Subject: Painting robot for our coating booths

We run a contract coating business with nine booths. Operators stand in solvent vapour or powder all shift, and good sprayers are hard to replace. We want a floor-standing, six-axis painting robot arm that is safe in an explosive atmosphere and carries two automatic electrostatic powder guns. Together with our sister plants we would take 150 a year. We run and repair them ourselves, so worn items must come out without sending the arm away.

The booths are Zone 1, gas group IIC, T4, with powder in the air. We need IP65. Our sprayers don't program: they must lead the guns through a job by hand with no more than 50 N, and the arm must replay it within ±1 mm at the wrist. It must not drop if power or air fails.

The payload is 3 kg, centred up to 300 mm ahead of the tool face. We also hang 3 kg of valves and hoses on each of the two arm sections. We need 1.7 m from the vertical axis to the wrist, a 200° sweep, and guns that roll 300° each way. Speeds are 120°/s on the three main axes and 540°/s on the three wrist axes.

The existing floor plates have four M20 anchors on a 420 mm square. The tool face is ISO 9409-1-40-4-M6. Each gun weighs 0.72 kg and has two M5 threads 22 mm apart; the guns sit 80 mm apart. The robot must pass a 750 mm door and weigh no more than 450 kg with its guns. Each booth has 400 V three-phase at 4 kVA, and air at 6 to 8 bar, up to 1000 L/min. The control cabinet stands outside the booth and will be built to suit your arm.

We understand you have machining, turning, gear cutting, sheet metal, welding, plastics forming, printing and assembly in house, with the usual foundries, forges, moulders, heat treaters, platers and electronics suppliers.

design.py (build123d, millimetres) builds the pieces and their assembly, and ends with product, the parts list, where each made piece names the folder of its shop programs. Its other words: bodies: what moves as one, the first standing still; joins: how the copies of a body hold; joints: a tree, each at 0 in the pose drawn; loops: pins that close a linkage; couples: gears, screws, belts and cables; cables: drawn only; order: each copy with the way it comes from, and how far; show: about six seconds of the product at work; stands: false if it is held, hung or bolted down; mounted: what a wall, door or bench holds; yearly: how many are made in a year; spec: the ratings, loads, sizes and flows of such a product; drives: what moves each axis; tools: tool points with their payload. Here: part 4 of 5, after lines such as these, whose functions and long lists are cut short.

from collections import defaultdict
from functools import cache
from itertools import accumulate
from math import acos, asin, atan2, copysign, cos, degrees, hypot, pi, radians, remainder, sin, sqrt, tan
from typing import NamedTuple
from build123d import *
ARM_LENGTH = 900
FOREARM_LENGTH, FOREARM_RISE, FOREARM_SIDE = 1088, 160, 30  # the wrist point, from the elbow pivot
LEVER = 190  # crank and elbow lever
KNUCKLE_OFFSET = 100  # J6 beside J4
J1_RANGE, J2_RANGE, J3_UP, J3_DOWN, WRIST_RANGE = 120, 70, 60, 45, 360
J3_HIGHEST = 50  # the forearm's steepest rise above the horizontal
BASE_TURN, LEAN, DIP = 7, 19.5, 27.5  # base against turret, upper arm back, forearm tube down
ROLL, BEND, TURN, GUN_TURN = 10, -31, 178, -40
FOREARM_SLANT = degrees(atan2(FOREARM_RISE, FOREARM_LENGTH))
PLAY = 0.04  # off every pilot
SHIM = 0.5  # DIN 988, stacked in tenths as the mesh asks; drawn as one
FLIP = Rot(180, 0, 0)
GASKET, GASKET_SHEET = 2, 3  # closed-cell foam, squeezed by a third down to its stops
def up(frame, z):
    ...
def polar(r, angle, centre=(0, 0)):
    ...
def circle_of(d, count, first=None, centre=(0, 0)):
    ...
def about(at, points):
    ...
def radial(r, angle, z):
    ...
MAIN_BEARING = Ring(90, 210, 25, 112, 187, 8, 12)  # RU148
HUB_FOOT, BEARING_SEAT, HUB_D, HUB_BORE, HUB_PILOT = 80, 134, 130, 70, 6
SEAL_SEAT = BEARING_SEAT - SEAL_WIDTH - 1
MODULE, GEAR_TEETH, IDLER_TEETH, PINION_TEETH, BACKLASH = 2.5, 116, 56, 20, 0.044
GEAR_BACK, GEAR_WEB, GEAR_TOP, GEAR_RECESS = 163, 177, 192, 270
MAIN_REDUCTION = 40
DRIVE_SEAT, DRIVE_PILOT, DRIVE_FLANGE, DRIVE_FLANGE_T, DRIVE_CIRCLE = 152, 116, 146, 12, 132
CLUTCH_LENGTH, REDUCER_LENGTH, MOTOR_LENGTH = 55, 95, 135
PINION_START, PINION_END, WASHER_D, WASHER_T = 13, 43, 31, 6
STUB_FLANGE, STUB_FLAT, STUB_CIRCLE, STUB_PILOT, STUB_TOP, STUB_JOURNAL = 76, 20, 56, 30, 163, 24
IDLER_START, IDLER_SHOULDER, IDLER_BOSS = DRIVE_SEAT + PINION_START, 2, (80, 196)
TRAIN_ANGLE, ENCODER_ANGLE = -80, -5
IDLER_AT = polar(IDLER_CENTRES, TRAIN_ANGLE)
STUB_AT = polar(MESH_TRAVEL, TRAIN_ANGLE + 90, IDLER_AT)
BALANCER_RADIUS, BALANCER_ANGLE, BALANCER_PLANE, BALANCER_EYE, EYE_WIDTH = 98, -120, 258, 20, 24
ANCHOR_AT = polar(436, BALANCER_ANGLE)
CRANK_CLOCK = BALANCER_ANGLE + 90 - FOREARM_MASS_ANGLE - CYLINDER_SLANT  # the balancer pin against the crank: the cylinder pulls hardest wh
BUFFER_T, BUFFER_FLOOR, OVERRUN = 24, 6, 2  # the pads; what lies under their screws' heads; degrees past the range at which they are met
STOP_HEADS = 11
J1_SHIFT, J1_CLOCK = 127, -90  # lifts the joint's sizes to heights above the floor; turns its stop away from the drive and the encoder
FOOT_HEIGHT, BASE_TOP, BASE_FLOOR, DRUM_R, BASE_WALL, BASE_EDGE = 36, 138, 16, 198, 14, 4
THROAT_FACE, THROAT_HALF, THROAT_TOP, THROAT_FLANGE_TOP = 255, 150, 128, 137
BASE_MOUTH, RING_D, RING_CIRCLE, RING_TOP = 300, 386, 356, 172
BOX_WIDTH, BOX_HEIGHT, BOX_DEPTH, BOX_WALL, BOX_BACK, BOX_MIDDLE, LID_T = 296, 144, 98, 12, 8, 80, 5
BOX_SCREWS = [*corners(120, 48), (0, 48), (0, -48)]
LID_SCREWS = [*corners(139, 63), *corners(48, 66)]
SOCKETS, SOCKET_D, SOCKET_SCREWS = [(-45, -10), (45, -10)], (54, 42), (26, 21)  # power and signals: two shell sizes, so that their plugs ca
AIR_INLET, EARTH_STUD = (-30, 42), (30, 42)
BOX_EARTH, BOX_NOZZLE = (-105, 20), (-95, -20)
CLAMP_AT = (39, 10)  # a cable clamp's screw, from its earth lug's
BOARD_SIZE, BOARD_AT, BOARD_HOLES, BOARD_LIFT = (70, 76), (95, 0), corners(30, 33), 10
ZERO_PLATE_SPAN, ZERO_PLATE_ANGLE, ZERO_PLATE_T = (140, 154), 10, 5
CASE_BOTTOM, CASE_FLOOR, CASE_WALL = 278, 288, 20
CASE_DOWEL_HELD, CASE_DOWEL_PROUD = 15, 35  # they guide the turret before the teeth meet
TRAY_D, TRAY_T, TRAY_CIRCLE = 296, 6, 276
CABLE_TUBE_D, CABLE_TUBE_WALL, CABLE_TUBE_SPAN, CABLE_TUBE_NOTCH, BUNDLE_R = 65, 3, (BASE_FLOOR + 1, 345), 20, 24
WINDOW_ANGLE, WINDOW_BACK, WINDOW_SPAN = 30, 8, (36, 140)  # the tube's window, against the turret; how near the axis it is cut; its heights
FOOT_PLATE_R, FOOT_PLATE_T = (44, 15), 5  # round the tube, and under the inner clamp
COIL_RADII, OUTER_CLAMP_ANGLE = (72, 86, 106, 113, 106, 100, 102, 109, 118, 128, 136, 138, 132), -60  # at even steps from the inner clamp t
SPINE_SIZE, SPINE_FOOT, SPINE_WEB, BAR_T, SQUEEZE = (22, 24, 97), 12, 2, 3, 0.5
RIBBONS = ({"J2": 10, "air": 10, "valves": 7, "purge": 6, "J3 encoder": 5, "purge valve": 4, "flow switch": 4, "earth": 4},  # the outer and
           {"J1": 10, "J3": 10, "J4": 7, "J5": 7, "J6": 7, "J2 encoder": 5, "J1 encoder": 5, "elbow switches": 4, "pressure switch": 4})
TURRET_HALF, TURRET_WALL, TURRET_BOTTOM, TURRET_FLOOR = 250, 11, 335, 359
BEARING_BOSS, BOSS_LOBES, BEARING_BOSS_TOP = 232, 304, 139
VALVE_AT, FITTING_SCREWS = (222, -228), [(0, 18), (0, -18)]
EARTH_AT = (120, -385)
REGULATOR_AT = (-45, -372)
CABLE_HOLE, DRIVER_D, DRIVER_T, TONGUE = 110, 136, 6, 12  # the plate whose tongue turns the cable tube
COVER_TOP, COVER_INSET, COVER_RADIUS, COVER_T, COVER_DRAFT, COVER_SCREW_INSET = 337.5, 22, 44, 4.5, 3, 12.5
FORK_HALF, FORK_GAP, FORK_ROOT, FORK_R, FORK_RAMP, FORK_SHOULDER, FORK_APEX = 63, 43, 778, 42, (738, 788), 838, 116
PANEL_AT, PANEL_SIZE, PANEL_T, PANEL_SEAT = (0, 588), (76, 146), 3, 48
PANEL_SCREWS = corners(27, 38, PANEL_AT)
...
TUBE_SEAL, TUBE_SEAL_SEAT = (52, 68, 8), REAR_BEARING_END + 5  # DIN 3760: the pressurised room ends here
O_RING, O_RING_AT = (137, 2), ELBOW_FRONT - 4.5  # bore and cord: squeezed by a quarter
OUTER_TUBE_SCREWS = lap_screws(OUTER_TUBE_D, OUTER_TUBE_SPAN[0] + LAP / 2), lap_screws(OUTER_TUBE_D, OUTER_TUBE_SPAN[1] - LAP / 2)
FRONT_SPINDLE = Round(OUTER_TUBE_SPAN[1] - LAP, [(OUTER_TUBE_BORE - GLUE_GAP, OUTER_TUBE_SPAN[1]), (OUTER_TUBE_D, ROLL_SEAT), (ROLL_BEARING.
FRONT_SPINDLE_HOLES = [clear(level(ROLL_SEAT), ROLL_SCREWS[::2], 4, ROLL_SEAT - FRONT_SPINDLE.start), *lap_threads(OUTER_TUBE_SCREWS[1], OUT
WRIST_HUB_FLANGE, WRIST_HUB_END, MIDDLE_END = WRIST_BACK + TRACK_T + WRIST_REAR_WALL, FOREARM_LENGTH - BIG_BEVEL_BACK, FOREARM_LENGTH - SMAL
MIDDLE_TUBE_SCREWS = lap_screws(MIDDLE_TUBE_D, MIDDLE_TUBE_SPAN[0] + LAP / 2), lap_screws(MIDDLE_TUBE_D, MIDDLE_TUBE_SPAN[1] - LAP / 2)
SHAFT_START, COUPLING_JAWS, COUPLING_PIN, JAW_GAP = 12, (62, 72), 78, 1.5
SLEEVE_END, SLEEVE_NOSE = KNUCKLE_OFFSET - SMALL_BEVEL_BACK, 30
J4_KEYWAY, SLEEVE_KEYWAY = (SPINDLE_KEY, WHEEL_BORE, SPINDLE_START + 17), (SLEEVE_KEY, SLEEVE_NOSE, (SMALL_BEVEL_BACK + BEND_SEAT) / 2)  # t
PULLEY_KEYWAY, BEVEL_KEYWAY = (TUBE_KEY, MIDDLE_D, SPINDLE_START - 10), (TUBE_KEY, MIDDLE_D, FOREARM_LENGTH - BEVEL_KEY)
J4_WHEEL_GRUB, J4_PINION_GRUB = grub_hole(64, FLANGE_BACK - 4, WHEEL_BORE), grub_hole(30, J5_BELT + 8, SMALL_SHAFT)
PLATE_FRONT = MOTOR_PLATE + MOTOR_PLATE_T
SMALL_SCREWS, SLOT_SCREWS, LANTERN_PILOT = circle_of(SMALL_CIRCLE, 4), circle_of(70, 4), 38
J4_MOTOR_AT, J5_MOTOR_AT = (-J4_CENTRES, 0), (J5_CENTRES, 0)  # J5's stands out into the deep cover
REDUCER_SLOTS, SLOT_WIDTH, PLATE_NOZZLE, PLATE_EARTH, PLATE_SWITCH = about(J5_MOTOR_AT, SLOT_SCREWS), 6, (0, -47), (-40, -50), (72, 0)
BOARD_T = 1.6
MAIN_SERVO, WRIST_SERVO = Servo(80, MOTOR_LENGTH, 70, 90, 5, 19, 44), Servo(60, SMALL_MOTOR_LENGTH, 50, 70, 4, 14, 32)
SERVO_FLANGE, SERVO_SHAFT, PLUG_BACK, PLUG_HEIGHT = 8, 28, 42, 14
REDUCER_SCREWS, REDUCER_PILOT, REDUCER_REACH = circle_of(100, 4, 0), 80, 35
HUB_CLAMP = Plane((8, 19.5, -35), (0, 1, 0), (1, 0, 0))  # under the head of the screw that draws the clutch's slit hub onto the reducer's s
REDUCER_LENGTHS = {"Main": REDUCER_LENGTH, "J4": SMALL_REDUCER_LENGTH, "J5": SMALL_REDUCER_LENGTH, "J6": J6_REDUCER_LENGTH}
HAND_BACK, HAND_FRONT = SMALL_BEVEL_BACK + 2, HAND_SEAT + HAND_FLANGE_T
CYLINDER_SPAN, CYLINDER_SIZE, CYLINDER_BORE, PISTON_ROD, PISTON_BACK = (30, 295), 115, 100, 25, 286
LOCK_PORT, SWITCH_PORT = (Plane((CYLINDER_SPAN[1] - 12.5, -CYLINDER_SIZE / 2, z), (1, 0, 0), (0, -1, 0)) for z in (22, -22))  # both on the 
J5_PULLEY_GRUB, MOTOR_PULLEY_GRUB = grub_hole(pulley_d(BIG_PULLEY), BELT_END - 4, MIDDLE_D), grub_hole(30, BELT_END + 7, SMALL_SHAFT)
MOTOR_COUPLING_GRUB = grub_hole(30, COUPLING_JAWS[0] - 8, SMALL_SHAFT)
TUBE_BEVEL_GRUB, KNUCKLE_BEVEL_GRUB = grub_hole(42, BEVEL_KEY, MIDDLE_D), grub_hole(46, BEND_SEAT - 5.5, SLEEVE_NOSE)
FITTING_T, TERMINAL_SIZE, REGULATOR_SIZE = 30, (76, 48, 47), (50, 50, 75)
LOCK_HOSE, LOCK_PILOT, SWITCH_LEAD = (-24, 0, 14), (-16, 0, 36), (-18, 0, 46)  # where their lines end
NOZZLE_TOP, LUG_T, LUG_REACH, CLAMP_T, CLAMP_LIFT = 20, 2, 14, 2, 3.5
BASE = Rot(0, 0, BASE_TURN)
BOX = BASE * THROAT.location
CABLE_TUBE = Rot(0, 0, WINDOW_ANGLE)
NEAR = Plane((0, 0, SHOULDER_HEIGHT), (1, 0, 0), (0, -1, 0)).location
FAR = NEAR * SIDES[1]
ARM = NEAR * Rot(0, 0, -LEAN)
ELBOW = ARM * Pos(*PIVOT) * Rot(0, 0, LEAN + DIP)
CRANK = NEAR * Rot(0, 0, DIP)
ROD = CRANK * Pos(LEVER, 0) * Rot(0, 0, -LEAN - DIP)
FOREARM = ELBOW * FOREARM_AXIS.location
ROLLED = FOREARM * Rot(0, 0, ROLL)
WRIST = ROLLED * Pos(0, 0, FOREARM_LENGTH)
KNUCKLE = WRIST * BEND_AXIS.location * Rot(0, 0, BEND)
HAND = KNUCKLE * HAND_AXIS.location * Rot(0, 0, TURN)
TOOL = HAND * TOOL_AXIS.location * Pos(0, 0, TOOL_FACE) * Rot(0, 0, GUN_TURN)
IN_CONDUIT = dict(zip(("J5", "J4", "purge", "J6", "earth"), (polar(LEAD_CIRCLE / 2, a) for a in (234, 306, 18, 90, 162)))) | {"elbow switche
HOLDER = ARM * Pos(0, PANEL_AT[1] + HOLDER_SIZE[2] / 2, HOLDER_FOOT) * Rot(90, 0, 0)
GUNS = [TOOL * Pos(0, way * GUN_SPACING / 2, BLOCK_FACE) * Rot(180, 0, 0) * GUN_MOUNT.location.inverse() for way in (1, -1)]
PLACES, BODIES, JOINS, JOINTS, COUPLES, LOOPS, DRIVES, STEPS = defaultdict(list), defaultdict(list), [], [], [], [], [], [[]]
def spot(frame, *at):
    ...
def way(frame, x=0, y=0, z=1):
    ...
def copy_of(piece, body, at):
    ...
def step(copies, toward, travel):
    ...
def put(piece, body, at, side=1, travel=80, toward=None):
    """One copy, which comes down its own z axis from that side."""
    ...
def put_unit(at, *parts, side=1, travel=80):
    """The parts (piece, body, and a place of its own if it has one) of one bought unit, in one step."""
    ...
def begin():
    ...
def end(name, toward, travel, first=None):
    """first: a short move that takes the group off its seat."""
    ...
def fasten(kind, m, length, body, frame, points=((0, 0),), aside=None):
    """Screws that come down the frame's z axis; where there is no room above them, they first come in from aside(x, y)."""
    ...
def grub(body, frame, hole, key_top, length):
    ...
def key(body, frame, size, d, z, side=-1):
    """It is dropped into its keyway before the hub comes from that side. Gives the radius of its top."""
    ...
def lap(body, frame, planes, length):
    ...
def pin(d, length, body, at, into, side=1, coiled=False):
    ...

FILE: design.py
def stop(piece, body, frame, length, buffer=None, faces=()):
    """A steel block on two screws. Its polyurethane pads meet the other side's block two degrees past the end of the range."""
    holes = (STOP_HOLES if piece == "Stop block" else SLEW_STOP_HOLES)[0]
    if faces:
        begin()
    block = put(piece, body, frame, travel=120)
    for face in faces:
        put(buffer, body, at := frame * face.location, travel=30)
        fasten("Button screw", 5, 12, body, up(at, BUFFER_FLOOR))
    if faces:
        end(block, way(frame), 60)
    fasten("Screw", 10, length, body, up(frame * holes.plane.location, -STOP_HEADS), holes.points)


def seal_and_earth(size, body, frame, width, housing):
    """The earthing ring lies behind the lip seal, out of the powder."""
    JOINS.append([put(f"{size} earthing ring", body, up(frame, width), side=-1, travel=25), housing, "press"])
    JOINS.append([put(f"{size} seal", body, frame, side=-1, travel=25), housing, "press"])


def earth_point(body, frame, length=10, clamp=True):
    """A ring lug, and the clamp that keeps the lead's twisting off it."""
    put("Earth lug", body, frame, travel=20)
    fasten("Screw", 6, length, body, up(frame, LUG_T))
    if clamp:
        put("Cable clamp", body, frame * Pos(*CLAMP_AT), travel=20)
        fasten("Screw", 4, 8, body, frame * Pos(*CLAMP_AT, CLAMP_T))
    return frame * Pos(LUG_REACH, 0, LUG_T)


def fitting(piece, body, frame, height=FITTING_T, length=35):
    put(piece, body, frame, travel=110)
    fasten("Screw", 4, length, body, up(frame, height), FITTING_SCREWS)


def gasket(piece, body, frame, m, screws, travel):
    put(piece, body, frame, travel=travel)
    step([copy_of(f"Gasket stop M{m}", body, frame * Pos(*p)) for p in screws], way(frame), 10)


def ball_bearing(size, at, inner_body, outer_body, housing, side=1, travel=40):
    inner, outer = put_unit(at, (f"Bearing {size} inner ring", inner_body), (f"Bearing {size} outer ring", outer_body), side=side, travel=travel)
    JOINS.append([outer, housing, "press"])
    return inner


def fit_circlip(bore, body, at, housing):
    JOINS.append([put(f"Circlip {bore}", body, at, travel=30), housing, "snap"])


def wrist_bearing(at, inner_frame, inner_body, outer_body, side=1):
    """The outer ring's counterbores face its seat, so that the seal carrier lies on a plain face."""
    put_unit(at, ("RU66 inner ring", inner_body, inner_frame), ("RU66 outer ring", outer_body, up(at, ROLL_BEARING.width) * FLIP), side=side, travel=40)


def seal_carrier(body, at, length):
    """Goes over a wrist bearing with its seal in it, and shares the outer ring's screws."""
    top = up(at, ROLL_BEARING.width)
    begin()
    carrier = put("Seal carrier", body, top)
    seal_and_earth("Wrist", body, up(top, CARRIER_T) * FLIP, WRIST_SEAL[2], carrier)
    end(carrier, way(at), 40)
    fasten("Screw", 4, length, body, up(top, CARRIER_T - CARRIER_HEADS), ROLL_RACE_SCREWS)


def joint_hub(body, at, travel=80):
    hub = put("Joint hub", body, at, travel=travel)
    pin(8, GEAR_DOWEL_LENGTH, body, at * Pos(*GEAR_DOWEL[0], BEARING_SEAT - GEAR_DOWEL_HELD), hub)
    return hub


def main_bearing(at, inner_frame, inner_body):
    put_unit(at, ("RU148 inner ring", inner_body, inner_frame), ("RU148 outer ring", "turret"), travel=130)
    fasten("Screw", 8, 30, "turret", up(at, MAIN_BEARING.width - MAIN_BEARING.screw - 0.5), RACE_SCREWS)


def end_washer(body, frame):
    put("End washer", body, frame, travel=20)
    fasten("Sunk screw", 8, 20, body, up(frame, WASHER_T))


def hinge(name, on, moves, frame, side=1, **more):
    JOINTS.append({"name": name, "type": "hinge", "on": on, "moves": moves, "at": spot(frame), "axis": way(frame, z=side), **more})


def couple(follows, drive, ratio, *between, **more):
    COUPLES.append({"follows": follows, "drive": drive, "ratio": ratio, "between": list(between), **more})


def meshed(gear, teeth, frame, own_teeth):
    """The frame, turned so that a spur gear on it meshes with the gear at that place."""
    to, back = (gear.inverse() * frame).position, (frame.inverse() * gear).position
    same = 1 if Vector(way(gear)).dot(Vector(way(frame))) > 0 else -1
    return frame * Rot(0, 0, remainder(degrees(atan2(back.Y, back.X)) + 180 / own_teeth + same * degrees(atan2(to.Y, to.X)) * teeth / own_teeth, 360 / own_teeth))


def mitred(gear, teeth, axis):
    """The place of the mitre gear that meshes with this one and has its hub along axis."""
    own = Plane(gear)
    turn = degrees(atan2(Vector(axis).dot(own.y_dir), Vector(axis).dot(own.x_dir)))
    return Plane(own.origin, own.z_dir, axis).location * Rot(0, 0, remainder(180 / teeth + turn, 360 / teeth))


def gearmotor(axis, size, frame, turned_to, on, out, ratio, screws=()):
    """A planetary reducer at the frame with its servo motor behind it. Gives the motor's two parts, and keeps its plug's place in PLUGS."""
    s, kind = (MAIN_SERVO, size) if size == "Main" else (WRIST_SERVO, axis)
    reducer, rotor, back = f"{kind} reducer", f"{axis} rotor", up(frame, -REDUCER_LENGTHS[kind])
    _, sun, carrier = put_unit(frame, (f"{reducer} case", on), (f"{reducer} input", rotor), (f"{reducer} output", out, turned_to), side=-1)
    if screws:
        fasten("Screw", 6, 20, on, up(frame, -10) * FLIP, screws)
    motor = put_unit(back, (f"{size} motor case", on), (f"{size} motor rotor", rotor), side=-1)
    fasten("Screw", s.screw, 16, on, up(back, -SERVO_FLANGE) * FLIP, circle_of(s.circle, 4))
    hinge(rotor, on, rotor, back)
    couple(rotor, out, ratio, sun, carrier, unit=True)
    PLUGS[axis] = back * Pos(0, s.square / 2 + PLUG_HEIGHT / 2, PLUG_BACK - s.length)
    return motor


PLUGS, CLUTCHES, ENCODERS, BALANCERS, EARTHS = {}, {}, {}, {}, {}
MAIN_RATIO = MAIN_REDUCTION * GEAR_TEETH / PINION_TEETH
EFFICIENCY, MAIN_TORQUE, WRIST_TORQUE = 0.9, 3.18, 0.64  # N m of the 1 kW and 200 W motors; at 120 degrees a second the large ones run at 4640 rpm
OVERLOAD = 1.5  # the drives' current limit; at it the mitre gears' teeth see 160 MPa, the reducers' splines 70, the pinions' 90 and the rod's bearings 9 kN of their 12


def drive(axis, motor, torque, ratio, speed, **more):
    rated = torque * ratio * EFFICIENCY
    DRIVES.append({"joint": axis, "by": motor, "rated": round(rated, 1), "peak": round(rated * OVERLOAD, 1), "speed": speed, "brake": True, **more})


def main_drive(axis, frame, clock, mate, mate_frame, mate_teeth, mate_joint, ratio, **more):
    """Clutch, reducer, motor and pinion, built on the bench and put through the turret's wall as one. It is slid into mesh before its screws are tightened."""
    body, turned_to, clocked = f"{axis} pinion", meshed(mate_frame, mate_teeth, frame, PINION_TEETH), frame * Rot(0, 0, clock)
    begin()
    put_unit(frame, ("Clutch housing", "turret"), ("Clutch shaft", body, turned_to))
    motor = gearmotor(axis, "Main", up(clocked, -CLUTCH_LENGTH), up(turned_to, -CLUTCH_LENGTH), "turret", body, MAIN_REDUCTION, REDUCER_SCREWS)
    fasten("Screw", 8, 25, body, turned_to * HUB_CLAMP.location)
    pinion = put("Pinion", body, turned_to, travel=40)
    end_washer(body, up(turned_to, PINION_END - WASHER_T))
    end(f"{axis} drive", way(frame), 400)
    fasten("Screw", 6, 16, "turret", up(frame, DRIVE_FLANGE_T - 6.5), DRIVE_SCREWS)
    hinge(body, "turret", body, up(frame, PINION_START))
    couple(body, mate_joint, ratio, pinion, mate)
    drive(axis, motor, MAIN_TORQUE, MAIN_RATIO, 120, **more)
    CLUTCHES[axis] = clocked


def joint_encoder(axis, frame, mate, mate_frame, mate_teeth, mate_joint, ratio):
    body, turned_to = f"{axis} encoder", meshed(mate_frame, mate_teeth, frame, PINION_TEETH)
    begin()
    put_unit(frame, ("Encoder case", "turret"), ("Encoder shaft", body, turned_to))
    pinion = put("Encoder pinion", body, turned_to, travel=30)
    pin(3, 22, body, turned_to * radial(-11, 90, ENCODER_PIN).location, pinion, coiled=True)
    end(body, way(frame), 160)
    fasten("Screw", 4, 12, "turret", up(frame, 4), ENCODER_SCREWS)
    hinge(body, "turret", body, frame)
    couple(body, mate_joint, ratio, pinion, mate)
    ENCODERS[axis] = up(frame, -46)


def ribbon_clamp(body, frame, plate_t):
    put("Clamp spine", body, frame, travel=20)
    fasten("Sunk screw", 5, 12, body, up(frame, -plate_t) * FLIP, SPINE_SCREWS)
    for face in SPINE_FACES:
        put("Clamp bar", body, frame * face.location, travel=12)
        fasten("Button screw", 4, 10, body, up(frame * face.location, BAR_T), BAR_SCREWS)


def fit_cable_loop():
    """The harness is laced and clamped on the bench, and goes into the base with tray and tube. The pedestal and J1 are then built up round the tube."""
    begin()
    put("Cable tray", "base", BASE)
    ribbon_clamp("base", BASE * OUTER_CLAMP, TRAY_T)
    end("cable tray", [0, 0, 1], 150)
    fasten("Sunk screw", 5, 12, "base", up(BASE, TRAY_TOP), TRAY_SCREWS)
    begin()
    JOINS.append([put("Cable tube", "turret", CABLE_TUBE), put("Foot plate", "turret", CABLE_TUBE, side=-1, travel=20), "weld"])
    ribbon_clamp("turret", CABLE_TUBE * INNER_CLAMP, FOOT_PLATE_T)
    end("cable tube", [0, 0, 1], 150)


def fit_base():
    pin(8, 40, "base", BASE * Pos(*RING_DOWEL[0], BASE_TOP - 12), put("Base", "base", BASE))
    fit_cable_loop()
    pedestal = put("Pedestal", "base", BASE, travel=240)
    fasten("Screw", 10, 45, "base", up(BASE, RING_TOP), RING_SCREWS)
    put("Zero plate", "base", up(BASE, LAND), travel=60)
    fasten("Sunk screw", 4, 12, "base", up(BASE, LAND + ZERO_PLATE_T), ZERO_PLATE_SCREWS)
    inner, outer = up(BASE, J1_SHIFT) * Rot(0, 0, J1_CLOCK), Pos(0, 0, J1_SHIFT)
    pin(8, 20, "base", up(inner, HUB_FOOT - 10) * Pos(*HUB_DOWEL[0]), pedestal)
    joint_hub("base", inner, 160)
    neck = put("Neck", "turret", Location(), travel=140)
    JOINS.append([put("Lip seal", "turret", up(outer, SEAL_SEAT), travel=110), neck, "press"])
    main_bearing(up(outer, BEARING_SEAT), up(inner, BEARING_SEAT), "base")
    begin()
    put("Gear case", "turret", Location())
    fasten("Screw", 8, 10, "turret", Pos(0, 0, CASE_BOTTOM) * FLIP, from_below(CASE_PLUGS))
    end("gear case", [0, 0, 1], 80)
    fasten("Sunk screw", 8, 25, "turret", Pos(0, 0, CASE_FLOOR), NECK_SCREWS)
    gear = put("Main gear", "base", inner)
    fasten("Screw", 8, 120, "base", up(inner, GEAR_WEB), HUB_SCREWS)
    JOINS.append([put("Cable collar", "base", inner), gear, "press"])
    stop("Slewing stop", "base", inner * SLEW_STRIKER, 30)
    begin()
    turret = put("Turret", "turret", NEAR)
    below = NEAR * UNDERSIDE.location
    for at in from_below(CASE_DOWELS):
        pin(8, CASE_DOWEL_HELD + CASE_DOWEL_PROUD, "turret", below * Pos(*at, -CASE_DOWEL_HELD), turret)
    for place in SLEW_STOPS:
        stop("Slewing stop", "turret", below * place, 35, "Slewing buffer", [SLEW_STOP_FACE])
    put("Cable driver", "turret", Pos(0, 0, TURRET_BOTTOM - DRIVER_T), side=-1, travel=40)
    fasten("Screw", 4, 12, "turret", up(below, DRIVER_T), DRIVER_SCREWS)
    main_drive("J1", below * J1_DRIVE_PLACE, 0, gear, inner, GEAR_TEETH, "J1", -GEAR_TEETH / PINION_TEETH)
    joint_encoder("J1", below * J1_ENCODER_PLACE, gear, inner, GEAR_TEETH, "J1", -GEAR_TEETH / PINION_TEETH)
    end("turret", [0, 0, 1], 100)
    fasten("Screw", 8, 70, "turret", Pos(0, 0, CASE_BOTTOM) * FLIP, from_below(CASE_SCREWS), aside=lambda x, y: (x, y))
    hinge("J1", "base", "turret", Pos(0, 0, BEARING_SEAT + J1_SHIFT), range=[BASE_TURN - J1_RANGE, BASE_TURN + J1_RANGE])


def rod_eye(at, link, rod_copy):
    JOINS.append([put("Rod earthing ring", "rod", up(at, ROD_START), travel=40), rod_copy, "press"])
    ball_bearing("3204", up(at, ROD_BEARING), link, "rod", rod_copy, travel=50)
    fit_circlip(47, "rod", up(at, ROD_BEARING_TOP), rod_copy)


def fit_linkage():
    """Crank and rod go together on the bench, on the same pin as at the elbow but turned over. They go into the turret's slot, and the upper arm follows."""
    begin()
    rod_copy = put("Rod", "rod", ROD)
    rod_eye(ROD, "crank", rod_copy)
    turned_over = CRANK * Pos(LEVER, 0, 2 * ROD_MIDDLE) * FLIP
    put("Lever pin", "crank", turned_over, travel=90)
    put("Rod spacer", "crank", turned_over, side=-1, travel=60)
    put("Crank", "crank", CRANK, travel=60)
    put("Lever nut", "crank", CRANK * Pos(LEVER, 0, HUB_FOOT), travel=30)
    end("crank", [0, 0, 1], 400)
    begin()
    arm = put("Upper arm", "arm", ARM)
    JOINS.append([put("Grommet", "arm", ARM * ARM_TOP_WALL.location, travel=200), arm, "press"])
    begin()
    holder = put("Coupler holder", "arm", HOLDER)
    for y in HOLDER_BORES.values():
        JOINS.append([put("Lead coupler", "arm", HOLDER * Pos(0, y, HOLDER_SIZE[2] / 2), travel=45), holder, "press"])
    end("couplers", way(ARM), 100)
    fasten("Screw", 4, 70, "arm", HOLDER * HOLDER_HOLES.plane.location, HOLDER_SCREWS)
    put("Arm panel", "arm", up(ARM, PANEL_SEAT), travel=20)
    fasten("Sunk screw", 4, 8, "arm", up(ARM, PANEL_SEAT + PANEL_T), PANEL_SCREWS)
    post = pin(POST_D, POST_LENGTH, "arm", ARM * Pos(*POST_AT, HUB_FOOT - POST_LENGTH), arm)
    JOINS.append([put("Elbow buffer", "arm", ARM * Pos(*POST_AT), travel=30), post, "press"])
    end("upper arm", [0, 0, 1], 400)
    hinge("J2", "turret", "arm", up(NEAR, -BEARING_SEAT), range=[LEAN - J2_RANGE, LEAN + J2_RANGE], after={"J3": 10})
    hinge("crank", "turret", "crank", up(NEAR, BEARING_SEAT))
    hinge("rod", "crank", "rod", up(ROD, ROD_BEARING))
    return rod_copy


def fit_cheek(axis, side, link, joint, turned_to, **more):
    """Bearing, gear train, encoder and balancer of one cheek."""
    frame = NEAR * SIDES[side]
    begin()
    hub = joint_hub(link, turned_to)
    pin(8, 20, link, up(turned_to, HUB_FOOT - 10) * Pos(*HUB_DOWEL[0]), hub, side=-1)
    end(f"{axis} hub", way(frame), 200)
    JOINS.append([put("Lip seal", "turret", up(frame, SEAL_SEAT), travel=150), "Turret-1", "press"])
    main_bearing(up(frame, BEARING_SEAT), up(turned_to, BEARING_SEAT), link)
    for angle in STOP_ANGLES[side]:
        stop("Stop block", "turret", up(frame, BEARING_BOSS_TOP) * Rot(0, 0, angle), 30)
    begin()
    gear = put("Main gear", link, turned_to)
    stop("Stop block", link, up(turned_to, GEAR_BACK) * Rot(0, 180, 0), 25, "Buffer", STOP_FACES)
    end(f"{axis} gear", way(frame), 120)
    fasten("Screw", 8, 120 if link == "arm" else 110, link, up(turned_to, GEAR_WEB), HUB_SCREWS)
    EARTHS[link] = earth_point(link, turned_to * Pos(*GEAR_EARTH, GEAR_WEB) * Rot(0, 0, 90))
    EARTHS[axis] = earth_point("turret", frame * Pos(*EARTH_AT, DRIVE_SEAT), clamp=False)
    if link == "arm":
        JOINS.append([put("Cable collar", link, turned_to, travel=100), gear, "press"])
    stub, axle, idler = frame * Pos(*STUB_AT), frame * Pos(*IDLER_AT), f"{axis} idler"
    idler_frame = meshed(turned_to, GEAR_TEETH, axle, IDLER_TEETH)
    wheel = f"Idler-{len(PLACES['Idler']) + 1}"
    main_drive(axis, frame * up(DRIVE_PLACE, DRIVE_SEAT), -90, wheel, idler_frame, IDLER_TEETH, idler, -IDLER_TEETH / PINION_TEETH, **more)
    joint_encoder(axis, frame * up(ENCODER_PLACE, DRIVE_SEAT), wheel, idler_frame, IDLER_TEETH, idler, -IDLER_TEETH / PINION_TEETH)
    put("Idler stub", "turret", stub, travel=120)
    fasten("Screw", 6, 16, "turret", up(stub, STUB_TOP - 6.5), IDLER_SCREWS)
    begin()
    put("Idler", idler, idler_frame)
    ball_bearing("3206", up(axle, IDLER_BEARING), "turret", idler, wheel)
    fit_circlip(62, idler, up(axle, IDLER_BEARING_TOP), wheel)
    put("Idler eccentric", "turret", axle * Rot(0, 0, TRAIN_ANGLE + 90), travel=40)
    end(idler, way(frame), 100)
    end_washer("turret", up(stub, ECCENTRIC_TOP))
    hinge(idler, "turret", idler, up(axle, IDLER_START))
    couple(idler, joint, (GEAR_TEETH if side else -GEAR_TEETH) / IDLER_TEETH, wheel, gear)
    if side:
        fitting("Pressure switch", "turret", frame * Pos(*VALVE_AT, DRIVE_SEAT))
    else:
        fitting("Valve terminal", "turret", frame * Pos(*VALVE_AT, DRIVE_SEAT), TERMINAL_SIZE[2], 55)
    fitting("Balancer regulator", "turret", frame * Pos(*REGULATOR_AT, DRIVE_SEAT))
    anchor, crank_pin = frame * Pos(*ANCHOR_AT), turned_to * Pos(*PIN_SPOT)
    put("Anchor post", "turret", anchor, travel=120)
    fasten("Screw", 6, 20, "turret", up(anchor, STUB_TOP - 6.5), STUB_SCREWS)
    put("Balancer pin", link, crank_pin, travel=100)
    reach = (anchor.inverse() * crank_pin).position
    barrel = up(anchor, BALANCER_PLANE) * Rot(0, 0, degrees(atan2(reach.Y, reach.X)))
    piston = barrel * Pos(reach.length, 0)
    begin()
    put_unit(barrel, ("Balancer barrel", f"{axis} barrel"), ("Balancer piston", f"{axis} piston", piston))
    for piece, port in (("Lock valve", LOCK_PORT), ("Balancer switch", SWITCH_PORT)):
        put(piece, f"{axis} barrel", barrel * port.location, travel=20)
    end(f"{axis} balancer", way(frame), 70)
    end_washer("turret", up(anchor, EYE_END))
    put("Washer M12", link, up(crank_pin, EYE_END), travel=20)
    fasten("Screw", 12, 110, link, up(crank_pin, EYE_END + 2.5))
    hinge(f"{axis} barrel", "turret", f"{axis} barrel", barrel)
    stroke = [CYLINDER_SPAN[0] + 20 + PISTON_BACK - reach.length, CYLINDER_SPAN[1] - 45 + PISTON_BACK - reach.length]
    JOINTS.append({"name": f"{axis} piston", "type": "slide", "on": f"{axis} barrel", "moves": f"{axis} piston", "at": spot(piston), "axis": way(barrel, 1, 0, 0), "range": stroke})
    LOOPS.append({"between": [f"{axis} piston", link], "at": spot(piston), "axis": way(frame)})
    BALANCERS[axis] = barrel


def fit_elbow(rod_copy):
    begin()
    housing = put("Elbow housing", "forearm", ELBOW)
    for turn in SIDES:
        ball_bearing("3206", up(ELBOW * turn, PIVOT_SEAT), "arm", "forearm", housing, travel=120)
    grommet = copy_of("Grommet", "forearm", up(ELBOW * LUG_BELOW.location * FLIP, LUG_SLOT_TOP + GROMMET_T + 1))
    STEPS[-1].append({"put": [grommet], "path": [[80 * v for v in way(ELBOW, 0, 1, 0)], [120 * v for v in way(ELBOW)]]})
    JOINS.append([grommet, housing, "press"])
    end("elbow", way(ELBOW, 0, 1, 0), 160)
    for turn in SIDES:
        put("Pivot cap", "arm", ARM * Pos(*PIVOT) * turn)
        fasten("Sunk screw", 6, 16, "arm", up(ARM * Pos(*PIVOT) * turn, CAP_TOP), CAP_SCREWS)
    eye_at = ELBOW * Pos(LEVER, 0)
    put("Rod spacer", "forearm", eye_at, travel=40)
    rod_eye(eye_at, "forearm", rod_copy)
    put("Lever pin", "forearm", eye_at)
    put("Lever nut", "forearm", up(eye_at, LEVER_SEAT[1] - 18), side=-1, travel=30)
    now = FOREARM_SLANT - DIP - LEAN
    hinge("J3", "arm", "forearm", ELBOW, side=-1, range=[round(-J3_DOWN - now, 1), round(J3_UP - now, 1)], after={"J2": LEAN + J3_UP - J3_HIGHEST})
    LOOPS.append({"between": ["rod", "forearm"], "at": spot(eye_at, 0, 0, ROD_BEARING), "axis": way(ELBOW)})


ELBOW_NOZZLE, ELBOW_SWITCH = FOREARM * Pos(*PLATE_NOZZLE, MOTOR_PLATE) * FLIP, FOREARM * Pos(*PLATE_SWITCH, MOTOR_PLATE) * Rot(0, 180, 0)

def fit_forearm():
    ahead, rearward = way(FOREARM), way(FOREARM, z=-1)
    j5_bevel = mitred(KNUCKLE, BIG_BEVEL[1], rearward)
    far_bevel = mitred(HAND, SMALL_BEVEL[1], way(KNUCKLE, z=-1))
    near_bevel = up(far_bevel, KNUCKLE_OFFSET) * FLIP
    j6_bevel = mitred(near_bevel, SMALL_BEVEL[1], rearward)
    middle_frame, coupling = (up(at, FOREARM_LENGTH) * FLIP for at in (j5_bevel, j6_bevel))
    shaft_key = (SMALL_SHAFT - PLAY / 2) / 2 + 2

    # The three wrist gearmotors on their plate, which goes in from the side and then forward onto its pillars' seats.
    begin()
    put("Motor plate", "forearm", FOREARM)
    for at in PILLARS:
        put("Pillar", "forearm", FOREARM * Pos(*at), travel=20)
    fasten("Screw", 6, 16, "forearm", up(FOREARM, MOTOR_PLATE) * FLIP, PILLARS)
    put("Purge nozzle", "forearm", ELBOW_NOZZLE, travel=15)
    fitting("Pressure switch", "forearm", ELBOW_SWITCH)
    EARTHS["elbow"] = earth_point("forearm", FOREARM * Pos(*PLATE_EARTH, MOTOR_PLATE) * FLIP, clamp=False)
    motors, frame = {}, up(FOREARM, J6_SEAT) * Rot(0, 0, 180)
    begin()
    motors["J6"] = gearmotor("J6", "Wrist", frame, up(coupling, J6_SEAT), "forearm", "inner shaft", J6_REDUCTION)
    put("Motor coupling hub", "inner shaft", coupling, travel=30)
    grub("inner shaft", coupling, MOTOR_COUPLING_GRUB, shaft_key, 6)
    put("Lantern", "forearm", FOREARM)
    end("J6 gearmotor", rearward, 30)
    fasten("Screw", 5, 60, "forearm", up(FOREARM, PLATE_FRONT - 4), SMALL_SCREWS)
    j4_at, j5_at = (FOREARM * Pos(*at) * Rot(0, 0, 180) for at in (J4_MOTOR_AT, J5_MOTOR_AT))
    pinion_frame = meshed(ROLLED, J4_TEETH[1], j4_at, J4_TEETH[0])
    motors["J4"] = gearmotor("J4", "Wrist", up(j4_at, MOTOR_PLATE), up(pinion_frame, MOTOR_PLATE), "forearm", "J4 pinion", J4_REDUCTION)
    fasten("Screw", 5, 12, "forearm", up(j4_at, PLATE_FRONT - 4), SMALL_SCREWS)
    j4_pinion = put("J4 pinion", "J4 pinion", pinion_frame, travel=45)
    grub("J4 pinion", pinion_frame, J4_PINION_GRUB, shaft_key, 6)
    hinge("J4 pinion", "forearm", "J4 pinion", up(j4_at, MOTOR_PLATE))
    motors["J5"] = gearmotor("J5", "Wrist", up(j5_at, MOTOR_PLATE), up(j5_at, MOTOR_PLATE), "forearm", "J5 pulley", J5_REDUCTION)
    fasten("Button screw", 5, 16, "forearm", up(j5_at, PLATE_FRONT), SLOT_SCREWS[::3])
    motor_pulley = put("Motor pulley", "J5 pulley", j5_at, travel=45)
    grub("J5 pulley", j5_at, MOTOR_PULLEY_GRUB, shaft_key, 6)
    hinge("J5 pulley", "forearm", "J5 pulley", up(j5_at, MOTOR_PLATE))
    STEPS[-1].append({"put": [belt := copy_of("Timing belt", "forearm", FOREARM)], "in_place": "wound"})
    end("wrist motors", way(ELBOW), 280, first=[6 * v for v in rearward])
    fasten("Sunk screw", 6, 25, "forearm", up(FOREARM, ELBOW_FRONT), PILLARS)

    # The forearm with its three drive members and the wrist housing
    begin()
    flange = put("Forearm flange", "forearm", FOREARM)
    put("O-ring", "forearm", up(FOREARM, O_RING_AT), side=-1, travel=15)
    JOINS.append([put("Tube seal", "forearm", up(FOREARM, TUBE_SEAL_SEAT + TUBE_SEAL[2]) * FLIP, side=-1, travel=40), flange, "press"])
    tube = put("Forearm tube", "forearm", FOREARM)
    JOINS.extend([[tube, flange, "glue"], [put("Forearm nose", "forearm", FOREARM), tube, "glue"], [put("Forearm pad", "forearm", FOREARM, travel=30, toward=way(FOREARM, 0, 1, 0)), tube, "glue"]])
    lap("forearm", FOREARM, TUBE_SCREWS[0] + TUBE_SCREWS[1], 10)
    ball_bearing("6909", up(FOREARM, REAR_BEARING), "roll", "forearm", flange, side=-1)
    begin()
    front = put("Front spindle", "roll", ROLLED)
    wrist_bearing(up(FOREARM, ROLL_SEAT), up(ROLLED, ROLL_SEAT), "roll", "forearm")
    fasten("Screw", 4, 45, "roll", up(ROLLED, FRONT_SPINDLE.start) * FLIP, from_below(FRONT_SPINDLE_HOLES[0].points))
    begin()
    middle = put("Middle drive tube", "middle tube", middle_frame)
    pulley_journal, bevel_journal = put("Pulley journal", "middle tube", middle_frame, side=-1), put("Bevel journal", "middle tube", middle_frame)
    JOINS.extend([[pulley_journal, middle, "glue"], [bevel_journal, middle, "glue"]])
    lap("middle tube", middle_frame, MIDDLE_TUBE_SCREWS[0] + MIDDLE_TUBE_SCREWS[1], 10)
    ball_bearing("6800", up(ROLLED, J5_BELT), "inner shaft", "middle tube", pulley_journal, side=-1)
    end("middle tube", rearward, 160)
    outer = put("Outer drive tube", "roll", ROLLED, side=-1, travel=920)
    rear = put("Rear spindle", "roll", ROLLED, side=-1, travel=160)
    JOINS.extend([[rear, outer, "glue"], [front, outer, "glue"]])
    lap("roll", ROLLED, OUTER_TUBE_SCREWS[0] + OUTER_TUBE_SCREWS[1], 8)
    ball_bearing("6805", up(ROLLED, SPINDLE_START), "middle tube", "roll", rear, side=-1)
    end("drive tubes", ahead, 950)
    seal_carrier("forearm", up(FOREARM, ROLL_SEAT), 30)
    put("Seal track", "roll", ROLLED)
    put("Wrist housing", "roll", WRIST)
    hub = put("Wrist hub", "roll", ROLLED, travel=180)
    fasten("Screw", 4, 45, "roll", up(ROLLED, WRIST_HUB_END), ROLL_SCREWS)
    ball_bearing("6805", up(ROLLED, WRIST_HUB_END - 7), "middle tube", "roll", hub, travel=130)
    # Shims behind both mitre gears set their contact and backlash.
    put("Bevel spacer", "middle tube", up(middle_frame, WRIST_HUB_END), travel=130)
    put("Shim 25x35", "middle tube", up(middle_frame, WRIST_HUB_END + BEVEL_SPACER_T), travel=130)
    top = key("middle tube", middle_frame, *BEVEL_KEYWAY, side=1)
    tube_bevel = put("Tube bevel", "middle tube", j5_bevel, side=-1, travel=130)
    grub("middle tube", j5_bevel, TUBE_BEVEL_GRUB, top, 5)
    begin()
    put("Inner drive shaft", "inner shaft", j6_bevel)
    ball_bearing("6800", up(ROLLED, MIDDLE_END - 5), "inner shaft", "middle tube", bevel_journal)
    shaft_bevel = pinned_bevel("inner shaft", j6_bevel)
    end("inner shaft", ahead, 1100)
    top = key("roll", ROLLED, *J4_KEYWAY)
    j4_wheel = put("J4 wheel", "roll", ROLLED, side=-1, travel=90)
    grub("roll", ROLLED, J4_WHEEL_GRUB, top, 6)
    top = key("middle tube", middle_frame, *PULLEY_KEYWAY)
    j5_pulley = put("J5 pulley", "middle tube", middle_frame, side=-1, travel=50)
    grub("middle tube", middle_frame, J5_PULLEY_GRUB, top, 12)
    shaft_hub = put("Shaft coupling hub", "inner shaft", coupling, side=-1, travel=30)
    pin(3, 28, "inner shaft", coupling * radial(-14, 90, COUPLING_PIN).location, shaft_hub, coiled=True)
    end("forearm", ahead, 120)
    fasten("Screw", 6, 20, "forearm", up(FOREARM, TUBE_START), FLANGE_SCREWS)
    # Until now J5's gearmotor stood at the inner end of its slots, and the belt hung slack. It is drawn out on a spring gauge, and its four screws,
    # which all lie outside the housing, are tightened from the front. To change the belt, the plate is drawn back 12, which parts the jaw coupling.
    fasten("Button screw", 5, 16, "forearm", up(j5_at, PLATE_FRONT), SLOT_SCREWS[1:3])
    couple("J4 pinion", "J4", -J4_TEETH[1] / J4_TEETH[0], j4_pinion, j4_wheel)
    COUPLES.append({"follows": "J5 pulley", "drive": "middle tube", "between": [motor_pulley, j5_pulley], "belt": belt})

    # J5 and J6
    bend = up(WRIST * BEND_AXIS.location, BEND_SEAT)
    begin()
    sleeve = put("Cross sleeve", "knuckle", KNUCKLE)
    ball_bearing("6800", up(KNUCKLE, SMALL_BEVEL_BACK), "cross shaft", "knuckle", sleeve, side=-1)
    ball_bearing("6800", up(KNUCKLE, SLEEVE_END - 5), "cross shaft", "knuckle", sleeve)
    wrist_bearing(bend, up(KNUCKLE, BEND_SEAT), "knuckle", "roll", side=-1)
    put("Shim 30x42", "knuckle", up(KNUCKLE, BEND_SEAT - SHIM), side=-1, travel=30)
    top = key("knuckle", KNUCKLE, *SLEEVE_KEYWAY)
    knuckle_bevel = put("Knuckle bevel", "knuckle", KNUCKLE, side=-1, travel=30)
    grub("knuckle", KNUCKLE, KNUCKLE_BEVEL_GRUB, top, 5)
    begin()
    put("Cross shaft", "cross shaft", near_bevel)
    cross_bevels = [pinned_bevel("cross shaft", near_bevel)]
    end("pinned shaft", way(KNUCKLE, z=-1), 90)
    cross_bevels.append(pinned_bevel("cross shaft", far_bevel))
    end("cross shaft", way(KNUCKLE), 80)
    seal_carrier("roll", bend, 25)
    knuckle = put("Knuckle", "knuckle", KNUCKLE, travel=60)
    fasten("Screw", 4, 30, "knuckle", up(KNUCKLE, KNUCKLE_WEB), ROLL_SCREWS)
    barrel = KNUCKLE * HAND_AXIS.location
    begin()
    _, sun, carrier = put_unit(HAND, ("Hand reducer case", "knuckle", barrel), ("Hand reducer input", "hand input"), ("Hand reducer output", "hand"))
    hand_bevel = pinned_bevel("hand input", HAND)
    end("hand reducer", way(HAND), 90)
    fasten("Screw", 3, 12, "knuckle", up(barrel, HAND_FRONT), HAND_FLANGE_SCREWS)
    seal_and_earth("Hand", "knuckle", up(barrel, HAND_TOP - 1) * FLIP, HAND_SEAL, knuckle)
    elbow = put("Wrist elbow", "hand", HAND, travel=30)
    fasten("Screw", 3, 16, "hand", up(HAND, HAND_HEADS), HAND_SCREWS)
    for piece, body, frame, points in (("Wrist cap", "roll", WRIST * MITRE_FACE.location, MITRE_SCREWS), ("Knuckle cap", "knuckle", KNUCKLE * KNUCKLE_MITRE.location, KNUCKLE_CAP_SCREWS),
                                       ("Hand cap", "hand", HAND * HAND_SLOPE.location, HAND_CAP_SCREWS)):
        put(piece, body, frame, travel=20)
        fasten("Sunk screw", 3, 8, body, up(frame, MITRE_CAP_T), points)
    pin(4, 12, "hand", HAND * TOOL_AXIS.location * Pos(*TOOL_DOWEL[0], NOZZLE_END - 6.5), elbow)
    tool_flange = put("Tool flange", "hand", TOOL, travel=30)
    fasten("Screw", 8, 35, "hand", up(TOOL, -14))
    pin(6, 12, "hand", TOOL * Pos(TOOL_CIRCLE / 2, 0, -6), tool_flange)

    full = [-WRIST_RANGE, WRIST_RANGE]
    hinge("J4", "forearm", "roll", up(FOREARM, ROLL_SEAT), range=[v - ROLL for v in full])
    hinge("J5", "roll", "knuckle", up(KNUCKLE, BEND_SEAT), range=[v - BEND for v in full])
    hinge("J6", "knuckle", "hand", up(HAND, HAND_SEAT), range=[v + 180 - TURN for v in full])
    hinge("middle tube", "roll", "middle tube", up(ROLLED, WRIST_HUB_END))
    hinge("hand input", "knuckle", "hand input", up(HAND, HAND_BACK))
    hinge("cross shaft", "knuckle", "cross shaft", up(KNUCKLE, SLEEVE_END))
    hinge("inner shaft", "middle tube", "inner shaft", up(ROLLED, MIDDLE_END))
    couple("middle tube", "J5", 1, tube_bevel, knuckle_bevel)
    couple("hand input", "J6", HAND_REDUCTION, sun, carrier, unit=True)
    couple("cross shaft", "hand input", 1, cross_bevels[1], hand_bevel)
    couple("inner shaft", "cross shaft", 1, shaft_bevel, cross_bevels[0])
    drive("J4", motors["J4"], WRIST_TORQUE, J4_REDUCTION * J4_TEETH[1] / J4_TEETH[0], 540)
    drive("J5", motors["J5"], WRIST_TORQUE, J5_REDUCTION * BIG_PULLEY / SMALL_PULLEY, 540, **{"with": "J4"})
    drive("J6", motors["J6"], WRIST_TORQUE, J6_REDUCTION * HAND_REDUCTION, 540, **{"with": "J5", "peak": 20})  # limited to its last reducer's rating


def pinned_bevel(body, at):
    gear = put("Small bevel", body, at, side=-1, travel=25)
    pin(3, 18, body, at * radial(-9, 90, BEVEL_PIN).location, gear, coiled=True)
    return gear


def fit_guns():
    begin()
    put("Gun flange", "hand", TOOL)
    pin(4, 12, "hand", TOOL * Pos(*STEM_DOWEL[0], DISC_T - 5.5), "Gun flange-1")
    stem = put("Gun stem", "hand", TOOL, travel=20)
    fasten("Screw", 8, 20, "hand", up(TOOL, 8.5) * FLIP)
    end("gun stem", way(TOOL), 30)
    fasten("Screw", 6, 16, "hand", up(TOOL, DISC_T - 6.5), TOOL_SCREWS)
    pin(4, 12, "hand", TOOL * Pos(*STEM_DOWEL[0], STEM_END - 6.5), stem)
    begin()
    put("Cross block", "hand", TOOL)
    for at in GUNS:
        parts = [copy_of(piece, "hand", up(at, z)) for piece, z in (("Gun body", 0), ("Gun nozzle", GUN_LENGTH), ("Gun tip", GUN_LENGTH + NOZZLE_LENGTH), ("Hose nipple", 0), ("Nipple nut", 0))]
        step(parts, way(TOOL), 30)
    fasten("Screw", 5, 40, "hand", up(TOOL, STEM_END + BLOCK_HOLES[1].bore[1]) * FLIP, GUN_SCREWS)
    end("guns", way(TOOL), 30)
    fasten("Screw", 8, 40, "hand", up(TOOL, BLOCK_FACE - BLOCK_HOLES[0].bore[1]))


LID, BOARD = up(BOX, BOX_DEPTH + GASKET), BOX * Pos(*BOARD_AT, BOX_BACK + BOARD_LIFT)


def fit_covers():
    put("Connection box", "base", BOX)
    fasten("Screw", 6, 16, "base", up(BOX, BOX_BACK), BOX_SCREWS)
    step([copy_of("Board spacer", "base", BOX * Pos(*at, BOX_BACK)) for at in BOARD_POSTS], way(BOX), 110)
    put("Interface board", "base", BOARD, travel=100)
    fasten("Screw", 3, 16, "base", up(BOARD, BOARD_T), BOARD_HOLES)
    EARTHS["box"] = earth_point("base", BOX * Pos(*BOX_EARTH, BOX_BACK), 8)
    put("Purge nozzle", "base", BOX * Pos(*BOX_NOZZLE, BOX_BACK), travel=15)
    put("Purge socket", "base", BOX * BOX_SIDE.location, travel=20)
    gasket("Lid gasket", "base", up(BOX, BOX_DEPTH), 5, LID_SCREWS, 20)
    begin()
    put("Box lid", "base", LID)
    outside = up(LID, LID_T)
    for piece, at in zip(("Power socket", "Harness socket"), SOCKETS):
        put(piece, "base", outside * Pos(*at), travel=40)
    step([copy_of("Sealing washer M4", "base", outside * Pos(*at, 4)) for at in SOCKET_HOLES], way(LID), 20)
    fasten("Button screw", 4, 10, "base", up(outside, 4.8), SOCKET_HOLES)
    put("Air inlet", "base", outside * Pos(*AIR_INLET), travel=30)
    put("Inlet nut", "base", LID * Pos(*AIR_INLET, -10), side=-1, travel=20)
    put("Earth stud", "base", outside * Pos(*EARTH_STUD), travel=20)
    put("Earth lug", "base", lug := LID * Pos(*EARTH_STUD) * Rot(0, 180, 0), travel=20)
    put("Nut M6", "base", up(lug, LUG_T), travel=20)
    put("Nut M6", "base", outside * Pos(*EARTH_STUD, 3), travel=20)
    EARTHS["lid"] = lug * Pos(LUG_REACH, 0, LUG_T)
    end("lid", way(LID), 40)
    fasten("Button screw", 5, 16, "base", outside, LID_SCREWS)
    put("Relief valve", "turret", NEAR * RELIEF.location, travel=30)
    put("Elbow relief valve", "forearm", ELBOW * ELBOW_RELIEF.location, travel=30)
    for frame in (NEAR, FAR):
        gasket("Cover gasket", "turret", up(frame, TURRET_HALF), 5, COVER_SCREWS, 100)
        put("Side cover", "turret", frame, travel=100)
        fasten("Button screw", 5, 16, "turret", up(frame, COVER_FOOT + COVER_T), COVER_SCREWS)
    far_side = ELBOW * Pos(0, 2 * HOOD_ARC[1], -ELBOW_FAR) * FLIP
    for piece, frame in (("Deep elbow cover", up(ELBOW, ELBOW_NEAR)), ("Shallow elbow cover", far_side)):
        gasket("Elbow gasket", "forearm", frame, 4, HOOD_SCREWS, 110)
        put(piece, "forearm", up(frame, GASKET), travel=110)
        fasten("Button screw", 4, 12, "forearm", up(frame, GASKET + HOOD_T), HOOD_SCREWS)


fit_base()
ROD_COPY = fit_linkage()
fit_cheek("J2", 1, "arm", "J2", ARM * SIDES[1] * Rot(0, 0, BALANCER_ANGLE))
fit_cheek("J3", 0, "crank", "crank", CRANK * Rot(0, 0, CRANK_CLOCK), **{"with": "J2"})
fit_elbow(ROD_COPY)
fit_forearm()
fit_guns()
fit_covers()


# ================================================================ cables and hoses
WORLD, FAN_HEIGHT = Location(), 392
MOTOR_LEAD, SIGNAL_LEAD, PURGE_LEAD, EARTH_LEAD, HOSE = "#e06a10 rubber", "#707478 rubber", "#70b8e8 rubber", "#9ab520 rubber", "#2f6fd0 plastic"


def on(body, frame, *points, heading=None):
    """Corners of a cable's way; with a heading, points that it passes on a curve."""
    return [(body, Vector(spot(frame, *p)), heading and Vector(way(frame, *heading))) for p in points]


def cable(d, finish, *legs):
    """A cable along straight runs, with each corner bent as widely as the runs beside it allow. A corner on no body is a bend that crosses a joint."""
    bodies, at, headings = zip(*(point for leg in legs for point in leg))
    runs = [b - a for a, b in zip(at, at[1:])]
    spread = [0, *(0 if heading else tan(radians(a.get_angle(b)) / 2) for a, b, heading in zip(runs, runs[1:], headings[1:])), 0]
    through = [(bodies[0], at[0], headings[0] or runs[0])]
    for k in range(1, len(runs)):
        r = min(12 * d, *(0.98 * runs[j].length / (spread[j] + spread[j + 1] + 1e-9) for j in (k - 1, k)))
        through += [(bodies[k] or bodies[k + sign], at[k] + run.normalized() * (sign * r * spread[k]), headings[k] or run) for sign, run in ((-1, runs[k - 1]), (1, runs[k]))[spread[k] < 0.01:]]
    through.append((bodies[-1], at[-1], runs[-1]))
    return {"d": d, "finish": finish, "through": [[body, [round(v, 1) for v in p], [round(v, 3) for v in run.normalized()]] for body, p, run in through]}


def from_socket(socket, x, y):
    x, y = SOCKETS[socket][0] + x, SOCKETS[socket][1] + y
    return on("base", BOX, (x, y, BOX_DEPTH - 13), (x, y, BOX_DEPTH - 25))


def from_board(x, y, to_x, height):
    top = BOX_BACK + BOARD_LIFT + BOARD_T + PLUG_TOP
    return on("base", BOX, (BOARD_AT[0] + x, y, top), (BOARD_AT[0] + x, y, height), (to_x, y, height))


def coil(x, z):
    """From the outer clamp to the inner, drooping onto the tray."""
    steps, first = len(COIL_RADII) - 1, WINDOW_ANGLE + 90
    pitch, points = (BASE_TURN + OUTER_CLAMP_ANGLE + 720 - first) / steps, []
    for k in (*range(steps - 1, 4, -1), 2, 1):
        r, gain = COIL_RADII[k] + x, (COIL_RADII[k + 1] - COIL_RADII[k - 1]) / 2 / radians(pitch)
        height = TRAY_TOP + z + FOOT_PLATE_T * (1 - k / steps) - (SPINE_FOOT + 2) * sin(pi * k / steps)
        points += on("base" if k > 2 else "turret", Rot(0, 0, first + k * pitch), (r, 0, height), heading=(-gain, -r, 0))
    return points


def through_j1(lead, lift=0):
    """Its way from the box's window through the clamps and the coil, and up the cable tube. The thick leads lie lowest, and rise on the side away from the window."""
    ribbon, side = (RIBBONS[0], 1) if lead in RIBBONS[0] else (RIBBONS[1], -1)
    x, z = side * (SPINE_SIZE[0] + SQUEEZE - ribbon[lead]) / 2, SPINE_FOOT + stacked(ribbon, SPINE_WEB)[lead]
    share = (stacked(ribbon, SPINE_WEB)[lead] + SPINE_WEB / 2) / sum(d + SPINE_WEB for d in ribbon.values())
    rising, height = polar(BUNDLE_R, 180 + side * 180 * share), INNER_CLAMP.position.Z + z
    clamped = [(x, face * SPINE_SIZE[1] / 2, z) for face in (1, -1)]
    return (on("base", BASE, (THROAT_FACE - 10, -22 - 1.5 * x, 44 + 0.75 * z)) + on("base", BASE * OUTER_CLAMP, (x, 130, z)) + on("base", BASE * OUTER_CLAMP, *clamped, heading=(0, -1, 0))
            + coil(x, z) + on("turret", CABLE_TUBE * INNER_CLAMP, *clamped, heading=(0, -1, 0))
            + on("turret", CABLE_TUBE, (64 + x, COIL_RADII[0] + x, height), (64 + x, 12 - 3 * ribbon[lead] - x, height), *((*rising, at) for at in (height, CABLE_TUBE_SPAN[1], FAN_HEIGHT + lift))))


def in_turret(*points):
    return on("turret", WORLD, *points)


def into(body, frame, side, run=45):
    """The last run, straight into the plug or port at that side of the frame."""
    return on(body, frame, tuple(Vector(side) + Vector(side).normalized() * run), side)


def to_elbow(lead, turn=92):
    """Through the bore of J2, up the upper arm and across the elbow pivot, at its place in the conduit."""
    a, b = IN_CONDUIT[lead]
    x, z = (0, HOLDER_FOOT + HOLDER_BORES[lead]) if lead in HOLDER_BORES else (copysign(BESIDE_HOLDER, a), b if a else 10)
    spread = [(x, PANEL_AT[1] + y, z) for y in (-60, 0, 60)]
    return (on("arm", ARM, (a, -b, b - 60), (a, -b, b), (a, 400, b), *spread, (a, FORK_ROOT - 60, b))
            + on(None, ARM, (a, ARM_LENGTH - a / 2, b)) + on("forearm", ELBOW, (a, LUG_SLOT_TOP, b), (a, LUG_SLOT_TOP + GROMMET_T + 4, b), (a, turn + a, b)))


def far_cheek(lead):
    """Through the far window, and up the cheek to the axis of J2."""
    a, b = IN_CONDUIT[lead]
    return on("turret", FAR, (196 - b, -362 - a, 78 + b), *((x, y, CHEEK_RUN + a) for x, y in ((196 - b, -362 - a), (150 - b, -b), (-a, -b))))


def wrist_lead(axis, socket_at, lift, *belly):
    return cable(7, MOTOR_LEAD, from_socket(0, *socket_at), through_j1(axis, lift), in_turret(*belly), far_cheek(axis), to_elbow(axis), into("forearm", PLUGS[axis], (0, 0, 12), 35))


def purge_lead(name, y):
    return on("base", BOX * BOX_SIDE.location, (0, y, -BOX_WALL), (0, y, -80 - 2 * y)) + on("base", BOX, (-30, y + 10, 10)) + through_j1(name)


def to_terminal(frame, x, z, y, start):
    """Out of the belly through a cheek's window, and up into the valve terminal or the pressure switch."""
    return on("turret", frame, (x, y, start), (x, y, z), (x, VALVE_AT[1] - 24, z))


def clutch_lines(axis, port, x, *belly):
    """The hose that releases the clutch, and beside it the lead of the switch that proves it engaged."""
    return [cable(4, finish, to_terminal(NEAR, x, z, -305 - lower, 20)[::-1], in_turret(*((px, py + 1.5 * lower, pz - lower) for px, py, pz in belly)), into("turret", up(CLUTCHES[axis], lower - 36), port, 25))
            for finish, z, lower in ((HOSE, 160, 0), (SIGNAL_LEAD, 172, 6))]


def swing_loop(axis, frame, at, port, end, reach):
    """From a corner at that place of the cheek toward the anchor, through a half turn that takes up the cylinder's swing, and back along the barrel to a fitting."""
    corner, lane = frame * Pos(*at) * Rot(0, 0, BALANCER_ANGLE), BALANCERS[axis] * port.location
    return (on("turret", corner, (0, 0, 0)) + on("turret", corner, (32, 0, 0), heading=(1, 0, 0))
            + on(f"{axis} barrel", lane, (reach - port.origin.X, *end[1:]), heading=(1, 0, 0)) + on(f"{axis} barrel", lane, end))


def balancer_lines(axis, frame, side, supply, lead, pilot, switch):
    """Supply hose and lead to the regulator, whose inlet faces that side; its hose to the lock valve; the valve's pilot hose; the pressure switch's lead."""
    regulator, face, outlet = frame * Pos(*REGULATOR_AT, DRIVE_SEAT + 20), (side * REGULATOR_SIZE[0] / 2, 0, 0), about(REGULATOR_AT, [(16, 18)])[0]
    return [cable(10, HOSE, supply, into("turret", regulator, face, 30)), cable(4, SIGNAL_LEAD, lead, into("turret", regulator * Pos(0, side * -17), face, 20)),
            cable(10, HOSE, on("turret", frame, (*outlet, DRIVE_SEAT + FITTING_T)), swing_loop(axis, frame, (*outlet, 252), LOCK_PORT, LOCK_HOSE, 98)),
            cable(4, HOSE, pilot, swing_loop(axis, frame, (*PILOT_CORNER, 290), LOCK_PORT, LOCK_PILOT, 118)),
            cable(4, SIGNAL_LEAD, switch, swing_loop(axis, frame, (*SWITCH_CORNER, 238), SWITCH_PORT, SWITCH_LEAD, 118))]


def from_terminal_top(x, height, *then):
    return on("turret", NEAR, *((VALVE_AT[0] + x, VALVE_AT[1] - 18, z) for z in (DRIVE_SEAT + TERMINAL_SIZE[2], height)), *then)


def to_far_cheek(x, y, through, *then):
    """From the terminal's upper row through the near cheek's large window and the far cheek's small one."""
    return to_terminal(NEAR, x, 189, y, 70)[::-1] + on("turret", FAR, (*through, 90), (*through, then[0][2]), *then)


def lug(body, name, side=0, rise=30):
    return on(body, EARTHS[name], (0, side, rise), (0, side, 0))


def through_clamp(body, name, *then):
    return on(body, EARTHS[name], *((x, 0, CLAMP_LIFT - LUG_T) for x in (5, 55)), *then)


def earth_strap(axis, link, frame, *way_round):
    """From the cheek round the sweep of the balancer's pin to the joint's axis, where it twists, and on to its link's gear."""
    run = on("turret", frame, (EARTH_AT[0] + LUG_REACH, EARTH_AT[1] + 2.5, 208), *way_round)
    return cable(4, EARTH_LEAD, lug("turret", axis, 2.5, 20)[::-1], run, through_clamp(link, link, (55, 0, 29))[::-1])


PLUG_TOP, CHEEK_RUN, PILOT_CORNER, SWITCH_CORNER = 9, 226, (14, -330), (20, -342)
BOARD_PLUGS = {"cabinet": (8, -22), "valves": (-8, 22)}
CLUTCH_R = DRIVE_PILOT / 2
